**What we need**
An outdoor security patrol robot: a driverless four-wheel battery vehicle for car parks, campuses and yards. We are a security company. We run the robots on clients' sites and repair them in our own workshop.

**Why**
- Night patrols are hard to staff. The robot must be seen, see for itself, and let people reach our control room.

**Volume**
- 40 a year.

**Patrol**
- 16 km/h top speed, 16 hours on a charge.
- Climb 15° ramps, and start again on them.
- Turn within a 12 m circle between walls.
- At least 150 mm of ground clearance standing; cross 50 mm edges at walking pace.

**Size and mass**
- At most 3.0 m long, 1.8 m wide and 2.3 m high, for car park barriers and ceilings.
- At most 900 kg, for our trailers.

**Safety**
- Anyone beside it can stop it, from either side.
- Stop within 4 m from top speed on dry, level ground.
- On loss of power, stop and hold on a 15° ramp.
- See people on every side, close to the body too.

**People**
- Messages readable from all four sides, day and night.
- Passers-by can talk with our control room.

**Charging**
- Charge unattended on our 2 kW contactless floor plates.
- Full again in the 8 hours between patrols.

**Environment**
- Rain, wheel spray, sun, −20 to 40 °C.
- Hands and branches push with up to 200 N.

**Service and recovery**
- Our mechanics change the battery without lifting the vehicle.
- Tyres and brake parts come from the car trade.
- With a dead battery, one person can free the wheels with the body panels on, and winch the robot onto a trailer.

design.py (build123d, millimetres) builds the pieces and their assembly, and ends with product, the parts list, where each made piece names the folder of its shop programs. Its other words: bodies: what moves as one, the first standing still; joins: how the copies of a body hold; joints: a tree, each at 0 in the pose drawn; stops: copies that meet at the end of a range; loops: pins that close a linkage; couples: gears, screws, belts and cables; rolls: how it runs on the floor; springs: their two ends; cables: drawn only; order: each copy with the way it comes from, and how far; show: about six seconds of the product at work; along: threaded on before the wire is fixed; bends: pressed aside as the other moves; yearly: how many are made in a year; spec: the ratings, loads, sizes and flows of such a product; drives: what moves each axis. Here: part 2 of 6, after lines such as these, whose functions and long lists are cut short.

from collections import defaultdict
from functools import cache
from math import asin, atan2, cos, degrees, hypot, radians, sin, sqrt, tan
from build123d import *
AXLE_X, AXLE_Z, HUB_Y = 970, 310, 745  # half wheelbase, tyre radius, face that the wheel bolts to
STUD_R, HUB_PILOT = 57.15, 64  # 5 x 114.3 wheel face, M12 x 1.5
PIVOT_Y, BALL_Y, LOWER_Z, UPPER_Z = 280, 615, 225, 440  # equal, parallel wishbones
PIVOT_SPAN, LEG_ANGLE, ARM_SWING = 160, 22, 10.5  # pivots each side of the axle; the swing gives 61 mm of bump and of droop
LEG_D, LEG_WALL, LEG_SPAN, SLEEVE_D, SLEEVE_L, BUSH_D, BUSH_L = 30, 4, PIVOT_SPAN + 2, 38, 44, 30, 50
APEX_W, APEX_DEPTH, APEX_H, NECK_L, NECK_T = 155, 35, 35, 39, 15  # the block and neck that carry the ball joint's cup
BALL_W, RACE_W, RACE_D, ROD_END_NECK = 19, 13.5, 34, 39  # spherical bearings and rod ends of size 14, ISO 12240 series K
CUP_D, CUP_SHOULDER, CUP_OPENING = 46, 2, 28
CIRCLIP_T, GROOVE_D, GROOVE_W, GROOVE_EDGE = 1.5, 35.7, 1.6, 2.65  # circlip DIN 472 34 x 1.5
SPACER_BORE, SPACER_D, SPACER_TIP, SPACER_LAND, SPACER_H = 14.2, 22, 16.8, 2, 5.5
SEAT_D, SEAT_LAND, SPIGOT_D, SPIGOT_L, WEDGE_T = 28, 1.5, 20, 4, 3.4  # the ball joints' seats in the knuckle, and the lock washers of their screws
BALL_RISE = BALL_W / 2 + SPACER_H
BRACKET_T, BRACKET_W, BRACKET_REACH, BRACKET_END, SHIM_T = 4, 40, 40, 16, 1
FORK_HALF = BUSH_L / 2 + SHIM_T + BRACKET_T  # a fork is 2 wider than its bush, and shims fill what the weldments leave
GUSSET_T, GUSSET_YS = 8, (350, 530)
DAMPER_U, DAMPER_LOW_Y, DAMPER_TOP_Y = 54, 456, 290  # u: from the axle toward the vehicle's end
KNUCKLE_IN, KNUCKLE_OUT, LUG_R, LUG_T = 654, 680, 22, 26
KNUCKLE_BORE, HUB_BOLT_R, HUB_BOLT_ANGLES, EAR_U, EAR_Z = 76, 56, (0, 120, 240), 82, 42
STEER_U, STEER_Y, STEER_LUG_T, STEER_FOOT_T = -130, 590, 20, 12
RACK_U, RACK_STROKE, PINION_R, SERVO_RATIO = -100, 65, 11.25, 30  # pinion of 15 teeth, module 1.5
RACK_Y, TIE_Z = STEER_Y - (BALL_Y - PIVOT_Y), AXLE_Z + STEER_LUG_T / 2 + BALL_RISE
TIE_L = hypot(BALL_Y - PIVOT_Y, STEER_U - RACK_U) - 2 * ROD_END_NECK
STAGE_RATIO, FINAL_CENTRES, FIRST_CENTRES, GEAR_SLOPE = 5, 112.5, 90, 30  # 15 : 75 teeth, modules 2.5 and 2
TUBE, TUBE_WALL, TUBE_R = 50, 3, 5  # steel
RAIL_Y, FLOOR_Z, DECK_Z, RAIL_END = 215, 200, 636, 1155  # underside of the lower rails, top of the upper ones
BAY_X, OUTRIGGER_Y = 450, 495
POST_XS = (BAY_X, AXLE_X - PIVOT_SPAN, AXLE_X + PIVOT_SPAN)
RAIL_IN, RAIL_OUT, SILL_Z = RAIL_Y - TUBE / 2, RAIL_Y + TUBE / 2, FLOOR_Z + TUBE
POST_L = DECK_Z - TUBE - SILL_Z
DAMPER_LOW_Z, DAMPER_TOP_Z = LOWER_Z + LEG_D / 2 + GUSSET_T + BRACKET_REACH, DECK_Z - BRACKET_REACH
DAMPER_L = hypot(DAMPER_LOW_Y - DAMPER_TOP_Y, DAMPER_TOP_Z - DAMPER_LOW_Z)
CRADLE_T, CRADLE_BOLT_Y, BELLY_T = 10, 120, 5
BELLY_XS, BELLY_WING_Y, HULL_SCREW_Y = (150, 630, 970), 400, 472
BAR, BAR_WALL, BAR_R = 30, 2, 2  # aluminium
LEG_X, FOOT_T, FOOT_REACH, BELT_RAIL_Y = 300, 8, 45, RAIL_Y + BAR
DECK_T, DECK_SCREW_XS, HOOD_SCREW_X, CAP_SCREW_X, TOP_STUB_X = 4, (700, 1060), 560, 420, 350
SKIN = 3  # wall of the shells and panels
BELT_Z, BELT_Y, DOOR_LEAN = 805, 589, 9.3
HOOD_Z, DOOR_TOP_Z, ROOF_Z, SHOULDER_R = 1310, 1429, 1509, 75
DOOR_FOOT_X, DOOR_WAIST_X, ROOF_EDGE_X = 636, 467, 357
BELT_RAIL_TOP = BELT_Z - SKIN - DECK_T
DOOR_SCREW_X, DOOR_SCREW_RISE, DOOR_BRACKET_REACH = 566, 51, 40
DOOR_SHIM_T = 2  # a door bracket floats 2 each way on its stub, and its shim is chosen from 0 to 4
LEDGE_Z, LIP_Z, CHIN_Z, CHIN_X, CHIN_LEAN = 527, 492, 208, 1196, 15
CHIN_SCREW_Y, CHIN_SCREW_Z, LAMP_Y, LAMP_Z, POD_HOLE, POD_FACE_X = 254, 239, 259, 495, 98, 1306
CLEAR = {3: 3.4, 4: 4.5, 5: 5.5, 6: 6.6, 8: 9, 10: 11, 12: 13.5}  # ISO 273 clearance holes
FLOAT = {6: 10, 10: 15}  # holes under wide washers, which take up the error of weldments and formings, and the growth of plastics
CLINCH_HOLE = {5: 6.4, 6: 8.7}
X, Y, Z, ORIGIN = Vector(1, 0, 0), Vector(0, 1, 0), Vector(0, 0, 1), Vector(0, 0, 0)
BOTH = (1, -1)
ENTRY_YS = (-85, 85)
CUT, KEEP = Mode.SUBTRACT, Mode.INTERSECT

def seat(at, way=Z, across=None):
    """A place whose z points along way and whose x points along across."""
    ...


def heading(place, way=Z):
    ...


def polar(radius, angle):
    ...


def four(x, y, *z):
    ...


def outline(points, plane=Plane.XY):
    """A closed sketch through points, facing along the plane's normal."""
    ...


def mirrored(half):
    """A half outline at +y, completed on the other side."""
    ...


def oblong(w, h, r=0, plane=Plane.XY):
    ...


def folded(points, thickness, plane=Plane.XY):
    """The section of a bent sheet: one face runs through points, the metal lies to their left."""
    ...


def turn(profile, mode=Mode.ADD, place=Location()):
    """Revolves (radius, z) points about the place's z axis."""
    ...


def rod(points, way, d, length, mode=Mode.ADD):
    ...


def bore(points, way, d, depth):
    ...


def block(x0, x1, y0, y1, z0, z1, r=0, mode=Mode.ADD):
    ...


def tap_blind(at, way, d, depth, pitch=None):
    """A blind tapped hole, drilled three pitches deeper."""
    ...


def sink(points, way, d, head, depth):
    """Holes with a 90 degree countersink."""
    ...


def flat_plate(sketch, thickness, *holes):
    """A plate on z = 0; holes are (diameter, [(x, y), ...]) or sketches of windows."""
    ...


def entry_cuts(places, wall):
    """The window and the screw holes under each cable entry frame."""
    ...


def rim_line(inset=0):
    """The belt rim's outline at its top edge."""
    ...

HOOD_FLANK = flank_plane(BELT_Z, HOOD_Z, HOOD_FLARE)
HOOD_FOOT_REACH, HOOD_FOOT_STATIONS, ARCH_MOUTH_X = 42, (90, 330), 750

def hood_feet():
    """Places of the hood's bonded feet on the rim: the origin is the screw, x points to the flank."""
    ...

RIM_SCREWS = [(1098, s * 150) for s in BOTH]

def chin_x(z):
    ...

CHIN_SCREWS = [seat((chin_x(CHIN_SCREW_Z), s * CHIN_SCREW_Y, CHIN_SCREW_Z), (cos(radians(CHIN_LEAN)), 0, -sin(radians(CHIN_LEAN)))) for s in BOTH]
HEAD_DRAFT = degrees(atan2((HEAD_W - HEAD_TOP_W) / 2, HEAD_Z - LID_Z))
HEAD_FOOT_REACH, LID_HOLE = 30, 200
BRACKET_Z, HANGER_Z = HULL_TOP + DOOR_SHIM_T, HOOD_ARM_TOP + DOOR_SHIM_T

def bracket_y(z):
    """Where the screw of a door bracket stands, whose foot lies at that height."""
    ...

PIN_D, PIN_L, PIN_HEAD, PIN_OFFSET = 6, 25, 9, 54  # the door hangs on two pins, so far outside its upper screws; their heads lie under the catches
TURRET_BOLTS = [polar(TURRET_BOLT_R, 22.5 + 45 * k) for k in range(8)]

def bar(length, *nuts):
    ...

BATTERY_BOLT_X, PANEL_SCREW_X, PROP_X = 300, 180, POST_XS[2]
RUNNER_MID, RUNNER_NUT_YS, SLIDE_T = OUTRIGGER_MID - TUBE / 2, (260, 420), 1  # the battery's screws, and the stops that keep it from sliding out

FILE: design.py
def make_pivot_bracket():
    """A clevis on z = 0; its bolt lies along x."""
    half, top = FORK_HALF, BRACKET_REACH + BRACKET_END
    with BuildPart() as bracket:
        extrude(folded([(-half, top), (-half, 0, 9), (half, 0, 9), (half, top)], BRACKET_T, Plane.XZ), BRACKET_W / 2, both=True)
        extrude(outline([(-BRACKET_W / 2, 0), (BRACKET_W / 2, 0), (BRACKET_W / 2, top, 19), (-BRACKET_W / 2, top, 19)], Plane.YZ), half, both=True, mode=KEEP)
        bore([(-half, 0, BRACKET_REACH)], X, 12.3, 2 * half)
    return bracket.part


SPLASH_T, WALL_X, WALL_TOP, WALL_SEAM_Y, ENTRY_Z = 3, BAY_X + TUBE / 2, BELT_RAIL_TOP - 1, RAIL_OUT + 2, 715
BELT_NOTCH = (BELT_RAIL_Y - BAR / 2 - 2, BELT_RAIL_Y + BAR / 2 + 2, BELT_RAIL_TOP - BAR - 2)  # y, y, z round a belt rail
SWITCH_AT, INLET_AT, SERVICE_D = (500, 610), (400, 610), 30  # y, z of the master switch and the charging inlet, and their thread
RESERVOIR_AT, RESERVOIR_SCREWS = (430, 780), (-30, 30)  # y, z of the brake fluid's reservoir, over the pipes' crest at 652
RELEASE_AT, RELEASE_D, RELEASE_TAB_T = Vector(540, 490, 370), 20, 5  # where the brakes are wound off by hand, with a socket that passes the hull side's edge, and that head's thread
RELEASE_GLAND = Vector(527, RAIL_Y + SPLASH_T, RELEASE_AT.Z)  # where its flexible shaft leaves the frame, in line with the actuator's worm


def make_splash_wall():
    """Closes the body from the wheel arch up to the deck, with a notch for the brake pipe; drawn as y, z."""
    inner, outer, low, high = RAIL_Y + SPLASH_T + 2, WALL_SEAM_Y, SILL_Z + 2, DECK_Z - TUBE - 2
    notch = [(outer, PIPE_Z + 6), (PIPE_Y + 6, PIPE_Z + 6, 3), (PIPE_Y + 6, PIPE_Z - 6, 3), (outer, PIPE_Z - 6)]
    return flat_plate(outline([(inner, low), (outer, low), (outer, FLOOR_Z + 8), (503, FLOOR_Z + 8, 8), (544, 436), (575, 507), (582, WALL_TOP, 8),
                               (BELT_NOTCH[1], WALL_TOP), BELT_NOTCH[1:], (outer, BELT_NOTCH[2]), *notch, (outer, high), (inner, high)]), SPLASH_T)


def make_service_wall():
    """The splash wall of the front left arch, where a hand reaches the master switch and the charging inlet; the brake fluid's reservoir hangs on its back."""
    with BuildPart() as wall:
        add(make_splash_wall())
        bore([SWITCH_AT, INLET_AT], Z, SERVICE_D + 0.5, SPLASH_T)
        bore([(RESERVOIR_AT[0] + y, RESERVOIR_AT[1]) for y in RESERVOIR_SCREWS], Z, CLEAR[6], SPLASH_T)
    return wall.part


def make_release_tab():
    """Stands on the service wall, and turns the brakes' release head toward the vehicle's side; the origin is its hole."""
    root = WALL_X + SPLASH_T - RELEASE_AT.X
    return flat_plate(outline([(root, -32), (22, -22, 18), (22, 22, 18), (root, 32)]), RELEASE_TAB_T, (RELEASE_D + GLAND_PLAY, [(0, 0)]))


BULKHEAD_ENTRIES = [Pos(y, ENTRY_Z, SPLASH_T) for y in ENTRY_YS]


def make_bulkhead():
    """Between the splash walls, from the frame up to the deck; drawn as y, z."""
    half = [(RAIL_IN - 2, DECK_Z - 16), (RAIL_IN - 2, DECK_Z + 2), (WALL_SEAM_Y, DECK_Z + 2), (WALL_SEAM_Y, BELT_NOTCH[2]), BELT_NOTCH[::2], (BELT_NOTCH[0], WALL_TOP)]
    with BuildPart() as wall:
        extrude(outline([*half, *[(-y, z) for y, z in half[::-1]]]), SPLASH_T)
        entry_cuts(BULKHEAD_ENTRIES, SPLASH_T)
    return wall.part


def make_bay_wall():
    """Closes the frame between the battery and an axle; drawn as y, z."""
    low, high, lap = SILL_Z + 2, DECK_Z - TUBE - 2, 16
    half = [(RAIL_IN - 2, low - lap), (RAIL_IN - 2, low), (RAIL_IN + lap, low), (RAIL_IN + lap, high), (RAIL_IN - 2, high), (RAIL_IN - 2, high + lap)]
    return flat_plate(outline([*half, *[(-y, z) for y, z in half[::-1]]]), BOX_T)


def make_shear_panel():
    """Braces the frame between two posts, and keeps the wheel's spray from the drives."""
    return flat_plate(oblong(POST_XS[1] - BAY_X - TUBE, POST_L, 12), SPLASH_T)


SHEAR_PANEL_AT = Vector((BAY_X + POST_XS[1]) / 2, RAIL_Y, SILL_Z + POST_L / 2)


def make_service_panel():
    """The shear panel of the front left arch, with a gland for the brakes' release shaft; its y points down."""
    with BuildPart() as panel:
        add(make_shear_panel())
        bore([(RELEASE_GLAND.X - SHEAR_PANEL_AT.X, SHEAR_PANEL_AT.Z - RELEASE_GLAND.Z)], Z, 20 + GLAND_PLAY, SPLASH_T)
    return panel.part


def make_toe_lug():
    """Carries the rear toe link; the origin is under its ball."""
    root = -PIVOT_SPAN + TUBE / 2 - RACK_U
    return flat_plate(outline([(root, -58), (root + 16, -58, 6), (20, -12, 16), (20, 20, 18), (-20, 20, 18), (root, -22)]), STEER_LUG_T, (14, [(0, 0)]))


CHIN_BAR_Z, CHIN_BAR_T, RADAR_X, RADAR_SCREW_Y = 268, 6, RAIL_END + 18, 35


def make_chin_bar():
    inset = SKIN / cos(radians(CHIN_LEAN))
    with BuildPart() as angle:
        extrude(folded([(chin_x(CHIN_SCREW_Z - 16) - inset, CHIN_SCREW_Z - 16), (chin_x(CHIN_BAR_Z) - inset, CHIN_BAR_Z, 15), (RAIL_END, CHIN_BAR_Z)], CHIN_BAR_T, Plane.XZ), CHIN_SCREW_Y + 13, both=True)
        bore([place.position for place in CHIN_SCREWS], -heading(CHIN_SCREWS[0]), 6, SKIN + CHIN_BAR_T)
        bore([(RADAR_X, s * RADAR_SCREW_Y, CHIN_BAR_Z) for s in BOTH], -Z, CLEAR[5], CHIN_BAR_T)
    return angle.part


STAY_T = 8


def make_lamp_stay():
    return flat_plate(oblong(84, 40, 6, Plane((-20, 0, 0))), STAY_T, (6, [(0, 0)]))


PIPE_Y, PIPE_DROP = RAIL_OUT + 4.8, 11.5  # the brake pipes lie in their clips outside the upper rails, so far under the screws
PIPE_Z = DECK_Z - TUBE / 2 - PIPE_DROP
UNION_U, UNION_Z, UNION_H, TAB_T = 114, 520, 14, 4


def make_hose_tab():
    """Holds the union where a brake pipe meets its hose; the origin is under the union."""
    root = PIVOT_SPAN - TUBE / 2 - UNION_U
    return flat_plate(outline([(root, -42), (root, 14, 5), (-14, 14, 12), (-14, -14, 12)]), TAB_T, (10.5, [(0, 0)]))


CHARGE_PAD_X, CHARGE_PAD_SCREWS = -630, four(122, 150)


def make_belly_plate():
    half = [(RAIL_END, RAIL_OUT, 10), (BAY_X + TUBE / 2, RAIL_OUT, 10), (BAY_X + TUBE / 2, HULL_SCREW_Y - 19, 10)]
    screws = [p for x in BELLY_XS for p in four(x, RAIL_Y)] + four(BAY_X, BELLY_WING_Y)
    return flat_plate(outline(mirrored([*half, *[(-p[0], *p[1:]) for p in half[::-1]]])), BELLY_T, (FLOAT[6], screws),
                      (CLEAR[5], [(CHARGE_PAD_X + x, y) for x, y in CHARGE_PAD_SCREWS]), (VENT_THREAD + GLAND_PLAY, [(0, VENT_OUTLET_Y)]), oblong(221, 271, 20, Plane((CHARGE_PAD_X, 0, 0))))


CRADLE_BOLTS = [(x, s * CRADLE_BOLT_Y) for x in POST_XS for s in BOTH]
CRADLE = oblong(RAIL_END - BAY_X + 20, 360, 12, Plane(((RAIL_END + BAY_X - 20) / 2, 0, 0)))
TRANSAXLE_FEET = [(x, y) for x in (-112, 118) for y in (-120, -65)] + [(s * 36, 150) for s in BOTH]
RACK_FEET, BRAKE_X, BRAKE_FEET = four(38, 85), 600, four(70, 28)


def make_drive_cradle():
    """Drawn at the front, and turned round to the rear."""
    return flat_plate(CRADLE, CRADLE_T, (10, CRADLE_BOLTS), (CLEAR[10], [(AXLE_X - x, -y) for x, y in TRANSAXLE_FEET]),
                      oblong(190, 180, 6, Plane((AXLE_X, 52, 0))), oblong(250, 250, 30, Plane((635, 0, 0))))


def make_steering_cradle():
    return flat_plate(CRADLE, CRADLE_T, (10, CRADLE_BOLTS), (8, [(AXLE_X + RACK_U + x, y) for x, y in RACK_FEET]),
                      (CLEAR[8], [(BRAKE_X + x, y) for x, y in BRAKE_FEET]), oblong(140, 250, 30, Plane((1015, 0, 0))))


LEG_BASE, ROOF_BEAM_TOP, ROOF_BEAM_X, HOOD_ARM_X, BELT_RAIL_X = DECK_Z + FOOT_T, ROOF_Z - SKIN, 455, 600, PROP_X + 20
ISOLATOR_X, TURRET_PLATE_T = 220, 10
HOOD_ARM_MID = (LEG_X + BAR / 2 + HOOD_ARM_X) / 2
BELT_STUB_SPAN, TOP_STUB_SPAN = (BELT_RAIL_Y + BAR / 2, 572), (RAIL_Y + BAR / 2, 494)


def make_frame_foot():
    return flat_plate(oblong(84, 46, 5, Plane((-FOOT_REACH / 2, 0, 0))), FOOT_T, (FLOAT[10], [(-FOOT_REACH, 0)]))


def make_roof_leg():
    return bar(ROOF_BEAM_TOP - BAR - LEG_BASE)


def make_belt_prop():
    return bar(BELT_RAIL_TOP - LEG_BASE)


def make_belt_rail():
    return bar(2 * BELT_RAIL_X, *[s * x for x in (ISOLATOR_X, *DECK_SCREW_XS) for s in BOTH])


def make_body_cross():
    return bar(2 * RAIL_Y - BAR)


def make_roof_beam():
    return bar(2 * ROOF_BEAM_X, CAP_SCREW_X, -CAP_SCREW_X)


def make_hood_arm():
    return bar(HOOD_ARM_X - LEG_X - BAR / 2, HOOD_SCREW_X - HOOD_ARM_MID)


def make_belt_stub():
    return bar(BELT_STUB_SPAN[1] - BELT_STUB_SPAN[0], bracket_y(BRACKET_Z) - sum(BELT_STUB_SPAN) / 2)


def make_top_stub():
    return bar(TOP_STUB_SPAN[1] - TOP_STUB_SPAN[0], bracket_y(HANGER_Z) - sum(TOP_STUB_SPAN) / 2)


def make_turret_plate():
    return flat_plate(oblong(2 * LEG_X - BAR, 2 * RAIL_Y - BAR, 10), TURRET_PLATE_T, (8, TURRET_BOLTS), (300, [(0, 0)]))


END_HUB_X, CORNER_LIDAR, CORNER_LIDAR_SCREW = 900, (1000, 520), 20
DECK_ENTRY_XS, DECK_TONGUE = (780, 1020), (WALL_X - 15, BELT_Y - 61)  # the tongue runs back over the bulkhead, between the hull sides' flanges
DECK_LIP, DECK_DRAINS = 22, [(x, s * y) for x, y in ((510, 330), (900, 250)) for s in BOTH]  # the tongue's end is turned up, and the deck drains ahead of the bulkhead
DECK_ENTRIES = [seat((x, y, DECK_T), Z, Y) for x, ys in zip(DECK_ENTRY_XS, ((0,), ENTRY_YS)) for y in ys]


def make_deck():
    with BuildPart() as deck:
        extrude(outline(rim_line(12)), DECK_T)
        block(DOOR_FOOT_X, 1400, -700, 700, 0, DECK_T, mode=KEEP)
        extrude(folded([(DECK_TONGUE[0], DECK_LIP), (DECK_TONGUE[0], 0, 2 * DECK_T), (DOOR_FOOT_X + 20, 0)], DECK_T, Plane.XZ), DECK_TONGUE[1], both=True)
        bore(DECK_DRAINS, Z, 8, DECK_T)
        entry_cuts(DECK_ENTRIES, DECK_T)
        bore([(x, s * BELT_RAIL_Y) for x in DECK_SCREW_XS for s in BOTH], Z, CLEAR[6], DECK_T)
        bore([tuple(foot.position)[:2] for foot in hood_feet()], Z, FLOAT[6], DECK_T)
        bore(RIM_SCREWS, Z, CLINCH_HOLE[6], DECK_T)
        bore([(END_HUB_X + y, x) for x, y in unit_screws("End hub")], Z, CLEAR[4], DECK_T)
        sink([(CORNER_LIDAR[0] + x, y, DECK_T) for x, y in four(CORNER_LIDAR_SCREW, CORNER_LIDAR[1])], -Z, CLEAR[4], 9.2, DECK_T)
    return deck.part


def leaning_angle(reach, lean, rise, width, foot_hole, upright_hole=0, thickness=SKIN):
    """An angle whose foot is screwed down at the origin, and whose upright leans back over it."""
    top = Vector(reach, 0) + Vector(*polar(rise, 90 + lean))
    with BuildPart() as angle:
        extrude(folded([(-14, 0), (reach, 0, 2 * thickness + 1), (top.X, top.Y)], thickness, Plane.XZ), width / 2, both=True)
        bore([ORIGIN], Z, foot_hole, thickness)
        if upright_hole:
            bore([DOOR_NUT_SEAT.position], heading(DOOR_NUT_SEAT), upright_hole, thickness)
    return angle.part


DOOR_BRACKET_T, DOOR_UPRIGHT = 6, Pos(DOOR_BRACKET_REACH, 0, 0) * Rot(0, -DOOR_LEAN, 0)
DOOR_NUT_SEAT = DOOR_UPRIGHT * seat((0, 0, DOOR_SCREW_RISE), -X)


def door_angle(width):
    return leaning_angle(DOOR_BRACKET_REACH, DOOR_LEAN, DOOR_SCREW_RISE + 15, width, FLOAT[6], CLINCH_HOLE[6], DOOR_BRACKET_T)


def make_door_bracket():
    return door_angle(BAR)


def make_door_hanger():
    """Takes an upper screw and a pin of the door; with two pin holes it suits either corner."""
    with BuildPart() as hanger:
        add(door_angle(2 * (PIN_OFFSET + 10)))
        bore([DOOR_NUT_SEAT.position + Y * s * PIN_OFFSET for s in BOTH], heading(DOOR_NUT_SEAT), CLEAR[PIN_D], DOOR_BRACKET_T)
    return hanger.part


def make_door_shim():
    """Its slot opens to -x, so it slides in under a bracket whose screw is only slackened."""
    return flat_plate(oblong(36, BAR - 4, 2, Plane((4, 0, 0))), DOOR_SHIM_T, oblong(30, 8, 3.9, Plane((-11, 0, 0))))


def make_head_foot():
    return leaning_angle(HEAD_FOOT_REACH, HEAD_DRAFT, 40, 30, CLINCH_HOLE[5])


def make_hood_foot():
    return leaning_angle(HOOD_FOOT_REACH, 90 - HOOD_FLANK.z_dir.get_angle(Z), 60, 70, CLINCH_HOLE[6])


# ================================================================ suspension and steering
APEX_IN = BALL_Y - NECK_L - APEX_DEPTH
LEG_L, LEG_CUT = (APEX_IN - PIVOT_Y) / cos(radians(LEG_ANGLE)), 13
SLEEVE_WAY = Vector(-sin(radians(LEG_ANGLE)), 0, cos(radians(LEG_ANGLE)))


def make_wishbone_leg():
    """From the middle of its sleeve along x: notched for the sleeve, mitred for the apex block."""
    with BuildPart() as leg:
        rod([ORIGIN], X, LEG_D, LEG_L + 10)
        bore([ORIGIN], X, LEG_D - 2 * LEG_WALL, LEG_L + 10)
        with Locations(seat(ORIGIN, SLEEVE_WAY) * Pos(LEG_CUT, 0, 0)):
            Box(LEG_L * SLEEVE_WAY.Z - LEG_CUT, 60, 400, align=(Align.MIN, Align.CENTER, Align.CENTER), mode=KEEP)
        bore([SLEEVE_WAY * -40], SLEEVE_WAY, SLEEVE_D, 80)
    return leg.part


def make_bush_sleeve():
    # its bore is finished after the arm is welded
    with BuildPart() as sleeve:
        inner, outer, half = BUSH_D / 2, SLEEVE_D / 2, SLEEVE_L / 2
        half_section = [(inner, half - 1), (inner + 0.6, half), (outer - 0.5, half), (outer, half - 0.5)]
        turn(mirrored(half_section))
    return sleeve.part


def make_apex_block():
    """Its bar lies along x."""
    with BuildPart() as apex:
        Box(APEX_W, APEX_H, APEX_DEPTH)
    return apex.part


def make_ball_neck():
    """From the apex block to the cup, whose middle is the origin; y points outward."""
    return flat_plate(outline(list(zip((-40, 40, 26, -26), (-NECK_L, -NECK_L, -12, -12)))), NECK_T, Face(Wire.make_circle(CUP_D / 2)))


CUP_ENDS = (-RACE_W / 2 - CUP_SHOULDER, RACE_W / 2 + GROOVE_W + GROOVE_EDGE)


def make_ball_cup():
    """The bearing goes in from +z, against the shoulder that carries the wheel's load."""
    # its bore is finished after the arm is welded
    (low, high), seat_r, half = CUP_ENDS, RACE_D / 2, RACE_W / 2
    with BuildPart() as cup:
        turn([(CUP_OPENING / 2, low), (CUP_D / 2, low), (CUP_D / 2, high - 0.5), (CUP_D / 2 - 0.5, high), (seat_r + 0.5, high), (seat_r, high - 0.5),
              (seat_r, half + GROOVE_W), (GROOVE_D / 2, half + GROOVE_W), (GROOVE_D / 2, half), (seat_r, half), (seat_r, -half), (CUP_OPENING / 2, -half)])
    return cup.part


def make_joint_race():
    with BuildPart() as race:
        Cylinder(RACE_D / 2 - 0.01, RACE_W - 0.04)
        chamfer(race.edges().filter_by(GeomType.CIRCLE), 0.6)
        Sphere(12.73, mode=CUT)
    return race.part


def make_circlip():
    with BuildPart() as clip:
        rod([ORIGIN], Z, GROOVE_D, CIRCLIP_T)
        bore([(0, -0.7, 0)], Z, GROOVE_D - 5.3, CIRCLIP_T)
        rod([(s * 5.6, -14.2, 0) for s in BOTH], Z, 5, CIRCLIP_T)
        block(-3.2, 3.2, -20, 0, 0, CIRCLIP_T, mode=CUT)
        bore([(s * 5.6, -14.2, 0) for s in BOTH], Z, 2.5, CIRCLIP_T)  # for the pliers
    return clip.part


def make_arm_gusset():
    """Lies on the lower wishbone's legs and carries the damper, whose eye is over the origin."""
    half = [(y - DAMPER_LOW_Y, LEG_SPAN - (y - PIVOT_Y) * tan(radians(LEG_ANGLE)) + 6) for y in GUSSET_YS]
    return flat_plate(outline([(s * u, y, 6) for s in BOTH for y, u in half[::s]]), GUSSET_T)


LUG_FACES = (LOWER_Z + BALL_RISE - AXLE_Z, UPPER_Z - BALL_RISE - AXLE_Z)
KINGPIN, KNUCKLE_T = BALL_Y - KNUCKLE_OUT, KNUCKLE_OUT - KNUCKLE_IN
KNUCKLE_OUTLINE = mirrored([(LUG_FACES[1], LUG_R + 6, 5), (72, 42, 30), (EAR_Z + 14, EAR_U + 14, 13), (-EAR_Z - 14, EAR_U + 14, 13), (LUG_FACES[0], 50, 20)])
LUG_SPANS = ((LUG_FACES[0], LUG_FACES[0] + LUG_T), (LUG_FACES[1] - LUG_T, LUG_FACES[1]))
LUG_END_R, HUB_BOLTS = 20, [polar(HUB_BOLT_R, angle) for angle in HUB_BOLT_ANGLES]


def make_knuckle():
    """x points up and z outward; the hub bolts on z = 0. The same at all four corners."""
    with BuildPart() as knuckle:
        extrude(outline(KNUCKLE_OUTLINE), -KNUCKLE_T)
        for low, high in LUG_SPANS:
            extrude(outline([(LUG_R, -KNUCKLE_T), (LUG_R, KINGPIN - LUG_R, LUG_END_R), (-LUG_R, KINGPIN - LUG_R, LUG_END_R), (-LUG_R, -KNUCKLE_T)], Plane.YZ.offset(low)), high - low)
            bore([(low, 0, KINGPIN)], X, 14, LUG_T)
        for face, way in zip(LUG_FACES, (X, -X)):
            bore([(face, 0, KINGPIN)], way, SPIGOT_D, SPIGOT_L)
        turn([(0, 0), (KNUCKLE_BORE / 2 + 1, 0), (KNUCKLE_BORE / 2, -1), (KNUCKLE_BORE / 2, -KNUCKLE_T), (0, -KNUCKLE_T)], CUT)
        bore(HUB_BOLTS, -Z, CLEAR[12], KNUCKLE_T)
        bore(four(EAR_Z, EAR_U), -Z, CLEAR[10], KNUCKLE_T)
    return knuckle.part


BALL_SEAT_HRC = 46  # yield 1,350 MPa; the tips of seats and spacers bear 730 under the screw, and 1,140 with its scatter and the ball's side load


def make_ball_spacer():
    with BuildPart() as spacer:
        turn([(SPACER_BORE / 2, 0), (SPACER_D / 2, 0), (SPACER_D / 2, SPACER_LAND), (SPACER_TIP / 2, SPACER_H), (SPACER_BORE / 2, SPACER_H)])
    return spacer.part


SPIGOT_PRESS, SPIGOT_LEAD, SPIGOT_END = 0.06, 0.4, 0.3 - SPIGOT_L


def make_ball_seat():
    """Its spigot is pressed into the knuckle, and takes the ball joint's side load off the screw's thread."""
    r, end = (SPIGOT_D + SPIGOT_PRESS) / 2, SPIGOT_END
    with BuildPart() as piece:
        turn([(SPACER_BORE / 2, end), (r - SPIGOT_LEAD, end), (r, end + SPIGOT_LEAD), (r, 0), (SEAT_D / 2, 0), (SEAT_D / 2, SEAT_LAND), (SPACER_TIP / 2, SPACER_H), (SPACER_BORE / 2, SPACER_H)])
    return piece.part


def make_steering_foot():
    return flat_plate(oblong(32, 2 * EAR_Z + 32, 10), STEER_FOOT_T, (10, [(0, s * EAR_Z) for s in BOTH]))


def make_steering_lug():
    """The origin is under the tie rod's ball."""
    u, y = -EAR_U - STEER_U, KNUCKLE_IN - STEER_FOOT_T - STEER_Y
    return flat_plate(outline([(u + 14, y), (u - 14, y), (-22, 8, 18), (-16, -22, 18), (18, -20, 18), (u + 14, y - 18, 10)]), STEER_LUG_T, (14, [(0, 0)]))


TIE_AF, TIE_THREAD_L, TIE_FINE = 22, 30, 1.5


def make_tie_rod():
    """Both threads are right-handed, and the one at z = 0 is fine: a turn of the rod changes its length by 0.5, and the toe by 0.22 degrees.
    Three turns each way lie within the threads; beyond that a rod end is turned by itself."""
    with BuildPart() as tie:
        with BuildSketch():
            RegularPolygon(TIE_AF / 2, 6, major_radius=False)
        extrude(amount=TIE_L)
        tap_blind(ORIGIN, Z, 14, TIE_THREAD_L, TIE_FINE)
        tap_blind(Z * TIE_L, -Z, 14, TIE_THREAD_L)
    return tie.part


def make_rod_end():
    """The ball's bore lies along y, the shank points to -z."""
    with BuildPart() as eye:
        rod([(0, -6.75, 0)], Y, 36, 13.5)
        turn([(0, -15), (8, -15), (7.8, -20), (7, -24), (7, -58), (5.6, -60), (0, -60)])
        bore([(0, -6.75, 0), (0, 6.05, 0)], Y, 28.6, 0.7)
        Sphere(12.73, mode=CUT)
    return eye.part


def make_rod_end_ball():
    with BuildPart() as ball:
        Sphere(12.7)
        Box(26, BALL_W, 26, mode=KEEP)
        bore([(0, -BALL_W / 2, 0)], Y, 14.02, BALL_W)
    return ball.part


def ring(inner, outer, length):
    with BuildPart() as piece:
        Cylinder(outer / 2, length)
        Cylinder(inner / 2, length, mode=CUT)
    return piece.part


def make_bush():
    # the rubber is bonded to shell and core and twists; it is drawn as a plain bearing
    return ring(19.06, BUSH_D + 0.09, SLEEVE_L + 5.6)


def make_bush_core():
    with BuildPart() as core:
        turn(mirrored([(6.05, BUSH_L / 2), (9, BUSH_L / 2), (9.5, BUSH_L / 2 - 0.5)]))
    return core.part

def damper_length(swing):
    arm = Vector(DAMPER_LOW_Y - PIVOT_Y, DAMPER_LOW_Z - LOWER_Z).rotate(Axis.Z, swing)
    return (Vector(DAMPER_TOP_Y - PIVOT_Y, DAMPER_TOP_Z - LOWER_Z) - arm).length


DAMPER_BODY_L, SPRING_SEATS, SPRING_WIRE = 205, (70, DAMPER_L - 44), 11
STOP_CUP_BORE, STOP_CUP_DEPTH, BUFFER_D, BUFFER_TIP_D, BUFFER_L = 39, 20, 32, 24, 36  # the rubber stands proud of the cup's rim
STOP_CUP_RIM = DAMPER_BODY_L + DAMPER_L - damper_length(ARM_SWING)
STOP_CUP_FLOOR = STOP_CUP_RIM + STOP_CUP_DEPTH


def damper_eye(z):
    rod([(-20, 0, z)], X, 34, 40)
    rod([(-BUSH_L / 2 + 0.1, 0, z)], X, 20, BUSH_L - 0.2)
    bore([(-BUSH_L / 2, 0, z)], X, 12.1, BUSH_L)


def make_damper_body():
    with BuildPart() as body:
        low = SPRING_SEATS[0]
        turn([(0, 10), (13, 10), (13, 26), (22, 34), (22, low - 16), (30, low - 16), (30, low - 8), (37, low - 8), (37, low), (22, low), (22, DAMPER_BODY_L),
              (7.05, DAMPER_BODY_L), (7.05, DAMPER_BODY_L - 10), (18, DAMPER_BODY_L - 10), (18, 45), (0, 45)])
        damper_eye(0)
    return body.part


def make_damper_rod():
    """With its piston, which stops droop, and the buffer's cup, whose rim stops bump."""
    piston = DAMPER_BODY_L - 10 - (damper_length(-ARM_SWING) - DAMPER_L)
    with BuildPart() as piece:
        top = SPRING_SEATS[1]
        turn([(0, piston - 18), (17.95, piston - 18), (17.95, piston), (7, piston), (7, STOP_CUP_FLOOR), (STOP_CUP_BORE / 2, STOP_CUP_FLOOR),
              (STOP_CUP_BORE / 2, STOP_CUP_RIM), (22, STOP_CUP_RIM), (22, top), (37, top), (37, top + 6), (13, top + 14), (13, DAMPER_L - 10), (0, DAMPER_L - 10)])
        damper_eye(DAMPER_L)
    return piece.part


def make_damper_buffer():
    """Grips the rod, and is squeezed into its cup before the rim lands on the tube."""
    with BuildPart() as buffer:
        tip = STOP_CUP_FLOOR - BUFFER_L
        turn([(7, tip), (BUFFER_TIP_D / 2, tip), (BUFFER_D / 2, STOP_CUP_FLOOR), (7, STOP_CUP_FLOOR)])
    return buffer.part


def make_damper_spring():
    low, high = SPRING_SEATS[0] + SPRING_WIRE / 2, SPRING_SEATS[1] - SPRING_WIRE / 2
    coil = Edge.make_helix((high - low) / 11, high - low, 30, (0, 0, low))
    with BuildPart() as spring:
        sweep(Plane(coil @ 0, z_dir=coil % 0) * Face(Wire.make_circle(SPRING_WIRE / 2)), coil, is_frenet=True)
    return spring.part


# ================================================================ hubs and brakes: z points outward, 0 is the knuckle's face
HUB_FACE, DISC_T, DISC_Z, HUB_FLANGE_T = HUB_Y - KNUCKLE_OUT, 6, (16, 28), 12
STUDS = [polar(STUD_R, 72 * k) for k in range(5)]


def hexagon(af, z0, z1, mode=Mode.ADD):
    extrude(outline([polar(af / sqrt(3), 60 * k) for k in range(6)], Plane.XY.offset(z0)), z1 - z0, mode=mode)


def make_hub_housing():
    with BuildPart() as housing:
        extrude(outline([(*polar(HUB_BOLT_R + 28, angle), 14) for angle in HUB_BOLT_ANGLES]), HUB_FLANGE_T)
        turn([(0, -22), (37, -22), (KNUCKLE_BORE / 2 - 0.03, -21), (KNUCKLE_BORE / 2 - 0.03, 0), (44, 0), (44, HUB_FLANGE_T), (40, 20), (40, 46), (0, 46)])
        bore([(0, 0, -22)], Z, 50.1, 68)
        bore(HUB_BOLTS, Z, 12, HUB_FLANGE_T)
    return housing.part


def make_hub_flange():
    face = HUB_FACE - DISC_T
    with BuildPart() as flange:
        turn([(0, -26), (30, -26), (30, -22.1), (25, -22.1), (25, 46.1), (42, 46.1), (70, face - 10), (70, face), (HUB_PILOT / 2, face), (HUB_PILOT / 2, HUB_FACE + 11), (HUB_PILOT / 2 - 1, HUB_FACE + 12),
              (24, HUB_FACE + 12), (24, face - 4), (0, face - 4)])
        rod([(*p, face) for p in STUDS], Z, 12, 38)
        hexagon(24.1, -26, face, CUT)  # the spline
    return flange.part


def make_brake_disc():
    with BuildPart() as disc:
        turn([(HUB_PILOT / 2 + 0.1, HUB_FACE), (76, HUB_FACE), (78, HUB_FACE - 3), (78, DISC_Z[1]), (130, DISC_Z[1]), (130, DISC_Z[0]), (72, DISC_Z[0]), (72, HUB_FACE - DISC_T), (HUB_PILOT / 2 + 0.1, HUB_FACE - DISC_T)])
        bore(STUDS, Z, 13, HUB_FACE)
    return disc.part


CALIPER_EARS = [(EAR_U, s * EAR_Z) for s in BOTH]


def make_brake_caliper():
    """x points to the vehicle's end."""
    with BuildPart() as caliper:
        extrude(outline(mirrored([(168, 30, 30), (146, 70, 10), (100, 62, 6)]), Plane.XY.offset(-14)), 70)
        for s in BOTH:
            extrude(outline([(110, s * 58), (EAR_U - 12, s * 56, 10), (EAR_U - 12, s * 28, 10), (110, s * 22)]), 13)
        rod([(128, 0, -44)], Z, 52, 32)  # piston housing
        turn([(0, DISC_Z[0] - 0.2), (133, DISC_Z[0] - 0.2), (133, DISC_Z[1] + 0.2), (0, DISC_Z[1] + 0.2)], CUT)
        for y in (-34, 0, 34):
            block(146, 180, y - 7, y + 7, -2, 46, mode=CUT)  # windows between its ribs
        bore(CALIPER_EARS, Z, 10, 13)
    return caliper.part


def make_wheel_nut():
    with BuildPart() as nut:
        hexagon(19, 4, 22)
        turn([(0, 0), (11.5, 0), (11.5, 4), (9, 4), (9, 28, 6), (0, 28)])
        bore([ORIGIN], Z, 12, 23)
    return nut.part


def make_axle_nut():
    with BuildPart() as nut:
        rod([ORIGIN], Z, 42, 4)
        hexagon(30, 4, 20)
        bore([ORIGIN], Z, 20, 20)
    return nut.part


def make_centre_cap():
    with BuildPart() as cap:
        r = HUB_PILOT / 2
        turn([(r - 1.6, 17), (r - 0.4, 17), (r + 0.65, 22), (r - 0.05, 23.9), (r - 0.05, 30), (34, 30), (33, 33), (0, 35), (0, 31), (r - 1.6, 29)])
        with Locations(Z * 22), PolarLocations(r, 8):
            Box(6, 3, 12, mode=CUT)  # slits between its barbed tongues
    return cap.part


# ================================================================ half shafts: z points from each joint's centre to its stub
CV_R, PLUNGE, OUTPUT_Y, AXLE_NUT_Z = 36, 8, 185, HUB_FACE - DISC_T - 4 - KINGPIN


def cv_cup(shoulder, mouth=14):
    """The joint's balls and tracks are drawn as trunnions."""
    Sphere(CV_R)
    turn([(0, 0), (CV_R - 0.2, 0), (CV_R - 0.2, 24), (26, 36), (23, shoulder), (0, shoulder)])
    block(-40, 40, -40, 40, -40, -mouth, mode=CUT)
    Sphere(28, mode=CUT)
    bore([(-33, 0, 0)], X, 10, 66)


def make_outer_cv_joint():
    with BuildPart() as cup:
        cv_cup(-KNUCKLE_T - KINGPIN)
        hexagon(24, -KNUCKLE_T - KINGPIN, AXLE_NUT_Z - 4)
        rod([(0, 0, AXLE_NUT_Z - 4)], Z, 20, 26)
    return cup.part


def make_inner_cv_joint():
    """A plunging joint: its tracks are straight, and the cage slides along them."""
    with BuildPart() as cup:
        cv_cup(40, 2 * PLUNGE)
        bore([Z * -20], Z, 56, 30 + PLUNGE)
        extrude(oblong(10, 2 * PLUNGE + 10, 4.9, Plane.YZ), 33, both=True, mode=CUT)
        rod([(0, 0, 40)], Z, 32, PIVOT_Y - OUTPUT_Y - 40)
        hexagon(22.02, PIVOT_Y - OUTPUT_Y, PIVOT_Y - OUTPUT_Y + 35)
    return cup.part


def make_cv_cage():
    with BuildPart() as cage:
        Sphere(27.8)
        Box(60, 60, 18, mode=KEEP)
        rod([(-32, 0, 0)], X, 9.9, 64)
        Sphere(20, mode=CUT)
        bore([(0, -30, 0)], Y, 10, 60)
    return cage.part


def make_half_shaft():
    length = BALL_Y - PIVOT_Y
    with BuildPart() as shaft:
        rod([ORIGIN], Z, 22, length)
        with Locations((0, 0, 0), (0, 0, length)):
            Sphere(19.8)
        rod([(0, -27, 0), (0, -27, length)], Y, 9.9, 54)
    return shaft.part


def make_cv_boot():
    """z points from the joint's centre along the shaft."""
    with BuildPart() as boot:
        turn([(35.8, 8), (38, 8), (37, 17), (30, 23), (34, 29), (25, 36), (29, 43), (20, 50), (23, 57), (14, 65), (14, 75), (11, 75), (11, 62), (26, 26), (32.2, 18)])
    return boot.part


# ================================================================ transaxle, about the rear axle's middle
# Its gears are drawn at their pitch circles
LAY_AT, MOTOR_AT = (Vector(r * cos(radians(GEAR_SLOPE)), 0, r * sin(radians(GEAR_SLOPE))) for r in (FINAL_CENTRES, FINAL_CENTRES + FIRST_CENTRES))
CASE_Y, GEAR_ROOM_Y, MOTOR_END_Y, SIDE_GEAR_Y = (-135, -50), (-119, -66), 160, -24
FOOT_Z = SILL_Z + CRADLE_T - AXLE_Z
GEAR_BEARINGS = [at + Y * y for at in (LAY_AT, MOTOR_AT) for y in (GEAR_ROOM_Y[0] - 7, GEAR_ROOM_Y[1] + 7)] + [MOTOR_AT + Y * (MOTOR_END_Y - 9)]
CARRIER_BEARINGS = [Y * (GEAR_ROOM_Y[0] - 7), Y * 30]


def along_y(at, profile, mode=Mode.ADD):
    turn(profile, mode, seat(at, Y))


def make_transaxle_case():
    with BuildPart() as case:
        for at, r in ((ORIGIN, 104), (LAY_AT, 85), (MOTOR_AT, 76)):
            rod([at + Y * CASE_Y[0]], Y, 2 * r, CASE_Y[1] - CASE_Y[0])
        along_y(ORIGIN, [(0, 4 - OUTPUT_Y), (28, 4 - OUTPUT_Y), (28, -150), (46, -143), (61, CASE_Y[1]), (61, 20), (46, 42), (28, 60), (28, OUTPUT_Y - 4), (0, OUTPUT_Y - 4)])
        for x0, x1 in ((-125, -70), (70, 131)):
            block(x0, x1, CASE_Y[0] + 2, CASE_Y[1] - 2, FOOT_Z, FOOT_Z + 26, 6)
        block(-50, 50, 136, 164, FOOT_Z, -10, 6)
        for at, r in ((ORIGIN, 97), (LAY_AT, 78), (MOTOR_AT, 24)):
            bore([at + Y * GEAR_ROOM_Y[0]], Y, 2 * r, GEAR_ROOM_Y[1] - GEAR_ROOM_Y[0])
        bore([Y * GEAR_ROOM_Y[1]], Y, 110, 87)
        bore([at - Y * 7 for at in GEAR_BEARINGS[:4]], Y, 52, 14)
        bore([at - Y * 9 for at in CARRIER_BEARINGS], Y, 72, 16)
        bore([MOTOR_AT + Y * CASE_Y[0]], Y, 26, 90)
        bore([Y * -OUTPUT_Y], Y, 34.1, 2 * OUTPUT_Y)
        bore([(x, y, FOOT_Z) for x, y in TRANSAXLE_FEET], Z, 10, 20)
    return case.part


def bearing(bore_d, outer_d, width):
    with BuildPart() as piece:
        a, b, lip = bore_d / 2, outer_d / 2, (outer_d - bore_d) / 8
        turn(mirrored([(a, width / 2), (a + lip, width / 2), (a + lip, width / 2 - 1), (b - lip, width / 2 - 1), (b - lip, width / 2), (b, width / 2)]))
    return piece.part


def make_gear_bearing():
    return bearing(25.04, 52, 14)


def make_carrier_bearing():
    return bearing(50.04, 72, 14)


MOTOR_STUDS = [MOTOR_AT + Vector(x, 128, 110) for x in (-28, 0, 28)]


def make_motor_housing():
    with BuildPart() as housing:
        fins = [(r, y + dy) for y in range(-30, 100, 13) for r, dy in ((92, 0), (100, 1), (100, 5), (92, 6))]
        along_y(MOTOR_AT, [(0, CASE_Y[1]), (100, CASE_Y[1]), (100, -38), (92, -38), *fins, (92, MOTOR_END_Y - 6), (86, MOTOR_END_Y), (0, MOTOR_END_Y)])
        block(MOTOR_AT.X - 45, MOTOR_AT.X + 45, 108, 148, MOTOR_AT.Z + 70, MOTOR_AT.Z + 100, 6)
        rod([at - Z * 12 for at in MOTOR_STUDS], Z, 14, 12)
        along_y(MOTOR_AT, [(0, CASE_Y[1]), (13, CASE_Y[1]), (13, -42), (85, -42), (85, MOTOR_END_Y - 16), (26, MOTOR_END_Y - 16), (26, MOTOR_END_Y - 2), (13, MOTOR_END_Y - 2), (13, MOTOR_END_Y), (0, MOTOR_END_Y)], CUT)
    return housing.part


def make_motor_stator():
    with BuildPart() as stator:
        along_y(MOTOR_AT, [(53, -10), (57, -10), (57, -34, 8), (79, -34, 8), (79, -10), (85, -10), (85, 110), (79, 110), (79, 134, 8), (57, 134, 8), (57, 110), (53, 110)])
    return stator.part


def make_motor_rotor():
    """With the first pinion on its shaft."""
    with BuildPart() as rotor:
        along_y(MOTOR_AT, [(0, -178), (12.5, -178), (12.5, -118.8), (14.9, -118.8), (14.9, -98), (16, -98), (16, -66.2), (12.5, -66.2), (12.5, -10), (52.3, -10), (52.3, 110), (12.5, 110), (12.5, MOTOR_END_Y + 14), (0, MOTOR_END_Y + 14)])
    return rotor.part


def make_layshaft():
    with BuildPart() as lay:
        along_y(LAY_AT, [(0, -132), (12.5, -132), (12.5, -118.8), (17, -118.8), (17, -117), (74.9, -117), (74.9, -99), (18.6, -99), (18.6, -68), (17, -68), (17, -66.2), (12.5, -66.2), (12.5, -53), (0, -53)])
    return lay.part


def make_differential():
    """The carrier with its ring gear and two bevel planets."""
    with BuildPart() as carrier:
        along_y(ORIGIN, [(17.1, -132), (25, -132), (25, -118.8), (30, -118.8), (30, -95), (93.7, -95), (93.7, -70), (50, -70), (50, 12), (30, 18), (30, 22.8), (25, 22.8), (25, 36), (17.1, 36),
                         (17.1, SIDE_GEAR_Y + 30), (38, SIDE_GEAR_Y + 30), (38, SIDE_GEAR_Y - 30), (17.1, SIDE_GEAR_Y - 30)])
        for way in (Z, -Z):
            turn([(0, 0), (6, 0), (6, 19), (12.5, 19), (21, 31), (6, 35), (6, 42), (0, 42)], place=seat(Y * SIDE_GEAR_Y, way))
    return carrier.part


def side_gear(side):
    with BuildPart() as gear:
        reach = OUTPUT_Y - side * SIDE_GEAR_Y
        turn([(0, 13.5), (19, 13.5), (31, 22), (31, 29.8), (17, 29.8), (17, reach), (0, reach)])
        hexagon(22, reach - 37, reach, CUT)  # the spline
    return gear.part


def make_left_output():
    return side_gear(1)


def make_right_output():
    return side_gear(-1)


PARKING_BRAKE_R = 95


def make_parking_brake():
    r, slant = PARKING_BRAKE_R, Vector(-1, 0, 1).normalized()
    with BuildPart() as brake:
        along_y(MOTOR_AT, [(12.6, CASE_Y[0]), (r, CASE_Y[0]), (r, -143), (r - 8, -143), (r - 8, -158), (r, -158), (r, -183), (r - 4, -186), (0, -186), (0, -180), (12.6, -180)])
        rod([MOTOR_AT + slant * (r - 4) - Y * 172], slant, 12, 42)  # hand release for towing
    return brake.part


def make_motor_encoder():
    with BuildPart() as encoder:
        along_y(MOTOR_AT, [(12.6, MOTOR_END_Y), (34, MOTOR_END_Y), (34, MOTOR_END_Y + 20), (0, MOTOR_END_Y + 22), (0, MOTOR_END_Y + 16), (12.6, MOTOR_END_Y + 16)])
    return encoder.part


# ================================================================ steering unit, about the middle of its rack
RACK_R, RACK_HALF, RACK_FOOT_T, SERVO_TOP = 13, 115, 11, 252
BELLOWS_Y, BELLOWS_CUFF, BELLOWS_FOLDS, BELLOWS_WALL, HOUSING_R = (101, 231), 13, 7, 1.2, 23  # its ends, on the housing and on the bar
PINION_AT = Vector(PINION_R + RACK_R - 3, 35, 0)


def make_rack_housing():
    with BuildPart() as housing:
        rod([Y * -RACK_HALF], Y, 2 * HOUSING_R, 2 * RACK_HALF)
        rod([PINION_AT - Z * 30], Z, 44, 66)
        for y in (-85, 85):
            block(-50, 50, y - 13, y + 13, FOOT_Z, FOOT_Z + RACK_FOOT_T, 6)
            block(-16, 16, y - 13, y + 13, FOOT_Z, -10)
        bore([Y * -RACK_HALF], Y, 2 * RACK_R + 0.1, 2 * RACK_HALF)
        bore([Y * -(RACK_STROKE + 10)], Y, 32, 2 * (RACK_STROKE + 10))  # the ends of this room are the lock stops
        bore([PINION_AT - Z * 24], Z, 2 * PINION_R + 0.1, 60)
        bore([(x, y, FOOT_Z) for x, y in RACK_FEET], Z, CLEAR[8], RACK_FOOT_T)
    return housing.part


def make_rack_bar():
    with BuildPart() as rack:
        rod([Y * -(RACK_Y - 16)], Y, 2 * RACK_R, 2 * (RACK_Y - 16))
        rod([Y * -10], Y, 31, 20)
        block(RACK_R - 3.1, 20, -RACK_HALF + 5, RACK_HALF - 5, -20, 20, mode=CUT)
        for s in BOTH:
            block(-16, 16, s * RACK_Y - 22, s * RACK_Y + 22, -STEER_LUG_T / 2, STEER_LUG_T / 2, 14)
        bore([(0, s * RACK_Y, -STEER_LUG_T / 2) for s in BOTH], Z, 14, STEER_LUG_T)
    return rack.part


def make_rack_bellows():
    """Clamped on the housing and on the bar beside its eye, so teeth and running face stay inside: its folds are 102 long, and 37 and 167 at the locks."""
    start, end = RACK_HALF + 1 - BELLOWS_Y[0], BELLOWS_Y[1] - BELLOWS_CUFF - BELLOWS_Y[0]
    pitch = (end - start) / BELLOWS_FOLDS
    folds = [(r, start + (k + share) * pitch) for k in range(BELLOWS_FOLDS) for r, share in ((HOUSING_R + 4, 0.4), (RACK_R + 2, 0.9))]
    inside = [(HOUSING_R, 0), (HOUSING_R, start), *folds[:-1], (RACK_R, end), (RACK_R, end + BELLOWS_CUFF)]
    with BuildPart() as bellows:
        turn([*inside, *[(r + 2 * BELLOWS_WALL, z) for r, z in inside[::-1]]])
    return bellows.part


def bellows_clamp(seat_r):
    return ring(2 * seat_r + 4 * BELLOWS_WALL, 2 * seat_r + 4 * BELLOWS_WALL + 1.6, 7)


def make_rack_pinion():
    """With the reducer's output carrier."""
    with BuildPart() as pinion:
        turn([(0, -23.9), (PINION_R, -23.9), (PINION_R, 44), (24, 44), (24, 70), (0, 70)])
    return pinion.part


def make_steering_reducer():
    with BuildPart() as reducer:
        turn([(PINION_R + 0.1, 36), (31, 36), (31, 106), (7.05, 106), (7.05, 70.1), (25, 70.1), (25, 43.9), (PINION_R + 0.1, 43.9)])
    return reducer.part


def make_steering_stator():
    with BuildPart() as stator:
        block(-30, 30, -30, 30, 106, 196, 8)
        rod([Z * 196], Z, 58, 30)  # spring-applied holding brake
        rod([Z * 226], Z, 54, SERVO_TOP - 226)  # absolute encoder
        turn([(0, 106), (7.05, 106), (7.05, 116), (16, 116), (16, 186), (7.05, 186), (7.05, 235), (0, 235)], CUT)
    return stator.part


def make_steering_rotor():
    with BuildPart() as rotor:
        turn([(0, 70.5), (7, 70.5), (7, 116.1), (15.5, 116.1), (15.5, 185.9), (7, 185.9), (7, 234), (0, 234)])
    return rotor.part


BRAKE_AXIS_Z, BRAKE_STROKE, BRAKE_PORTS = 45, 25, (160, 135)  # front and rear circuit
BRAKE_SPRING, BRAKE_COLLAR_T = (-70, 20), 6  # x of the spring's ends, with the brakes released
BRAKE_INLET, BRAKE_RELEASE = Vector(110, 0, 112), Vector(RELEASE_GLAND.X - BRAKE_X, 50, RELEASE_GLAND.Z - SILL_Z - CRADLE_T)


def make_brake_actuator():
    """Motor, ball screw, spring chamber and tandem master cylinder with a divided header, which a hose feeds from the reservoir.
    The motor draws the pushrod back against the spring through a magnetic clutch; with the clutch dead, the spring applies all four brakes.
    For towing, a flexible shaft winds the pushrod back through a worm; a switch reports that, and the robot won't drive."""
    with BuildPart() as unit:
        block(-85, 85, -40, 40, 0, 18, 6)
        block(-85, 58, -30, 30, 18, 78, 6)
        block(-85, -60, -30, 30, 78, 140, 6)
        rod([(-60, 0, 108)], X, 56, 95)
        rod([(20, 0, BRAKE_AXIS_Z)], X, 36, 150)
        block(70, 150, -24, 24, BRAKE_AXIS_Z + 14, BRAKE_INLET.Z - 18, 12)
        rod([BRAKE_INLET], -Z, 8, 18)
        rod([BRAKE_RELEASE], -Y, 18, 20)
        bore([(-70, 0, BRAKE_AXIS_Z)], X, 20.1, 170 + BRAKE_STROKE)
        bore([(BRAKE_SPRING[0], 0, BRAKE_AXIS_Z)], X, 42, BRAKE_SPRING[1] - BRAKE_SPRING[0] + BRAKE_COLLAR_T + BRAKE_STROKE)
        bore([(0, 0, BRAKE_AXIS_Z)], X, 8, BRAKE_PORTS[0] + 4)
        bore([(x, -18, BRAKE_AXIS_Z) for x in BRAKE_PORTS], Y, 4.8, 36)
        bore([BRAKE_INLET], -Z, 5, BRAKE_INLET.Z - BRAKE_AXIS_Z)
        bore(BRAKE_FEET, Z, 8, 16)
    return unit.part


RESERVOIR_OUTLET, RESERVOIR_PLUG = Vector(-55, 0, -14), Vector(-55, 0, 114)


def make_brake_reservoir():
    """The origin is between its screws, on the wall; its foot holds it clear of the deck's lip, and its cap is reached with the left door off."""
    x = RESERVOIR_OUTLET.X
    with BuildPart() as tank:
        block(x - 30, x + 30, -42, 42, 4, 88, 14)
        block(x + 10, 0, -40, 40, -10, 12, 3)
        block(x - 28, x + 28, -40, 40, 6, 86, 12, CUT)
        rod([(x, 0, 88)], Z, 46, 16)  # cap
        rod([RESERVOIR_PLUG], -Z, 14, 10)  # socket of the level switch
        rod([RESERVOIR_OUTLET], Z, 8, 18)
        bore([RESERVOIR_OUTLET], Z, 5, 20)
        bore([(0, y, 0) for y in RESERVOIR_SCREWS], -X, 6, 14)
    return tank.part


def make_release_head():
    """The end of the flexible shaft: a hexagon for a socket wrench, sunk in its shroud."""
    with BuildPart() as head:
        add(panel_socket(RELEASE_D))
        bore([Z * 6], Z, 15, SOCKET_L)
        hexagon(8, 6, SOCKET_L - 4)
    return head.part


def make_brake_pushrod():
    with BuildPart() as piece:
        rod([(BRAKE_SPRING[0], 0, BRAKE_AXIS_Z)], X, 20, 170)
        rod([(BRAKE_SPRING[1], 0, BRAKE_AXIS_Z)], X, 40, BRAKE_COLLAR_T)
    return piece.part


def make_brake_spring():
    with BuildPart() as spring:
        rod([ORIGIN], Z, 40, BRAKE_SPRING[1] - BRAKE_SPRING[0])
        bore([ORIGIN], Z, 30, BRAKE_SPRING[1] - BRAKE_SPRING[0])
    return spring.part


# ================================================================ battery
MODULE, MODULE_GAP, TERMINAL_Y, TERMINAL_H, DATA_PORT = (194, 384, 255), 3, 150, 12, (45, 118)
MODULE_PITCH, END_PACKER_T = MODULE[0] + MODULE_GAP, 2.5
MODULE_XS = [(k - 1.5) * MODULE_PITCH for k in range(4)]
SKID_T, SKID_X, SKID_Y, SKID_H, BOX_T, BOX_H, LINK_T = 4, BAY_X - TUBE / 2 - 4, 285, 75, 2, 291, 3
BOX_X, BOX_Y = MODULE_XS[-1] + MODULE[0] / 2 + MODULE_GAP + BOX_T, MODULE[1] / 2 + 4 + BOX_T
COLLAR_W, COLLAR_T, GASKET_T, PACK_LID_T = 18, 5, 2, 3  # the collar stands so far out from the walls
CLAMP, CLAMP_R, CLAMP_Y, LINER_T = 40, 4, 80, 1
CLAMP_L, LINER_L = 2 * (BOX_X - 32), 2 * (BOX_X - 8)  # the data lead, and gas on its way to the vent, pass round the clamps' ends
PAD_T = BOX_H + COLLAR_T + GASKET_T - CLAMP - MODULE[2]
PACK_SCREWS = [p for y in (CLAMP_Y - 20, CLAMP_Y + 20) for p in four(BOX_X + 10, y)] + [(k * 190, s * (BOX_Y + 10)) for k in range(-2, 3) for s in BOTH]
LUG_L, LUG_R_OUT, PALM_T = 42, 5.3, 2.4
PACK_SOCKET_Z = MODULE[2] + TERMINAL_H + LUG_R_OUT
VENT_THREAD, VENT_BORE, VENT_TAIL, VENT_OUTLET_Y = 25, 20, 42, 370
PACK_SOCKETS = [(-190, 20), (190, 20), (MODULE_XS[2] + DATA_PORT[0], 16), (0, VENT_THREAD)]  # x and thread: minus, plus, data, vent
GLAND_PLAY = 0.3  # M16, M20 and M25 threads of glands, vents and panel sockets, EN 62444
FUSE_CENTRES, FUSE_D, FUSE_L, FUSE_TAG_T = 70, 21, 38, 3


def make_battery_skid():
    """Its turned-up edges have slots to pull it by and four lifting eyes; its cut corners lead it in between the posts."""
    half = [(SKID_X - 26, SKID_Y), (SKID_X - 26, SKID_Y - 14), (SKID_X, SKID_Y - 60)]
    with BuildPart() as skid:
        extrude(folded([(-SKID_Y, SKID_H), (-SKID_Y, 0, 9), (SKID_Y, 0, 9), (SKID_Y, SKID_H)], SKID_T, Plane.YZ), SKID_X, both=True)
        extrude(outline(mirrored([*half[::-1], *[(-x, y) for x, y in half]])), SKID_H, mode=KEEP)
        bore(four(BATTERY_BOLT_X, RUNNER_NUT_YS[0]), Z, FLOAT[10], SKID_T)
        for s in BOTH:
            bore([(s * 355, -SKID_Y, 44)], Y, 30, 2 * SKID_Y)
            extrude(oblong(120, 32, 15, Plane((s * 160, 0, 44), X, Y)), SKID_Y, both=True, mode=CUT)
    return skid.part


def make_battery_wall():
    """One long side and one end."""
    with BuildPart() as wall:
        extrude(folded([(BOX_X, BOX_T - BOX_Y), (BOX_X, BOX_Y, 4), (-BOX_X, BOX_Y)], BOX_T), BOX_H)
    return wall.part


def make_socket_wall():
    """The battery's other long side and end."""
    with BuildPart() as wall:
        add(make_battery_wall())
        for x, d in PACK_SOCKETS:
            bore([(x, BOX_Y, PACK_SOCKET_Z)], -Y, d + GLAND_PLAY, BOX_T)
    return wall.part


PACK_OUTLINE, PACK_MOUTH = oblong(2 * (BOX_X + COLLAR_W), 2 * (BOX_Y + COLLAR_W), 10), oblong(2 * (BOX_X - BOX_T), 2 * (BOX_Y - BOX_T), 2)


def make_battery_collar():
    """Welded on the walls' top edge; the lid's screws draw down into it."""
    return flat_plate(PACK_OUTLINE, COLLAR_T, PACK_MOUTH, (5, PACK_SCREWS))
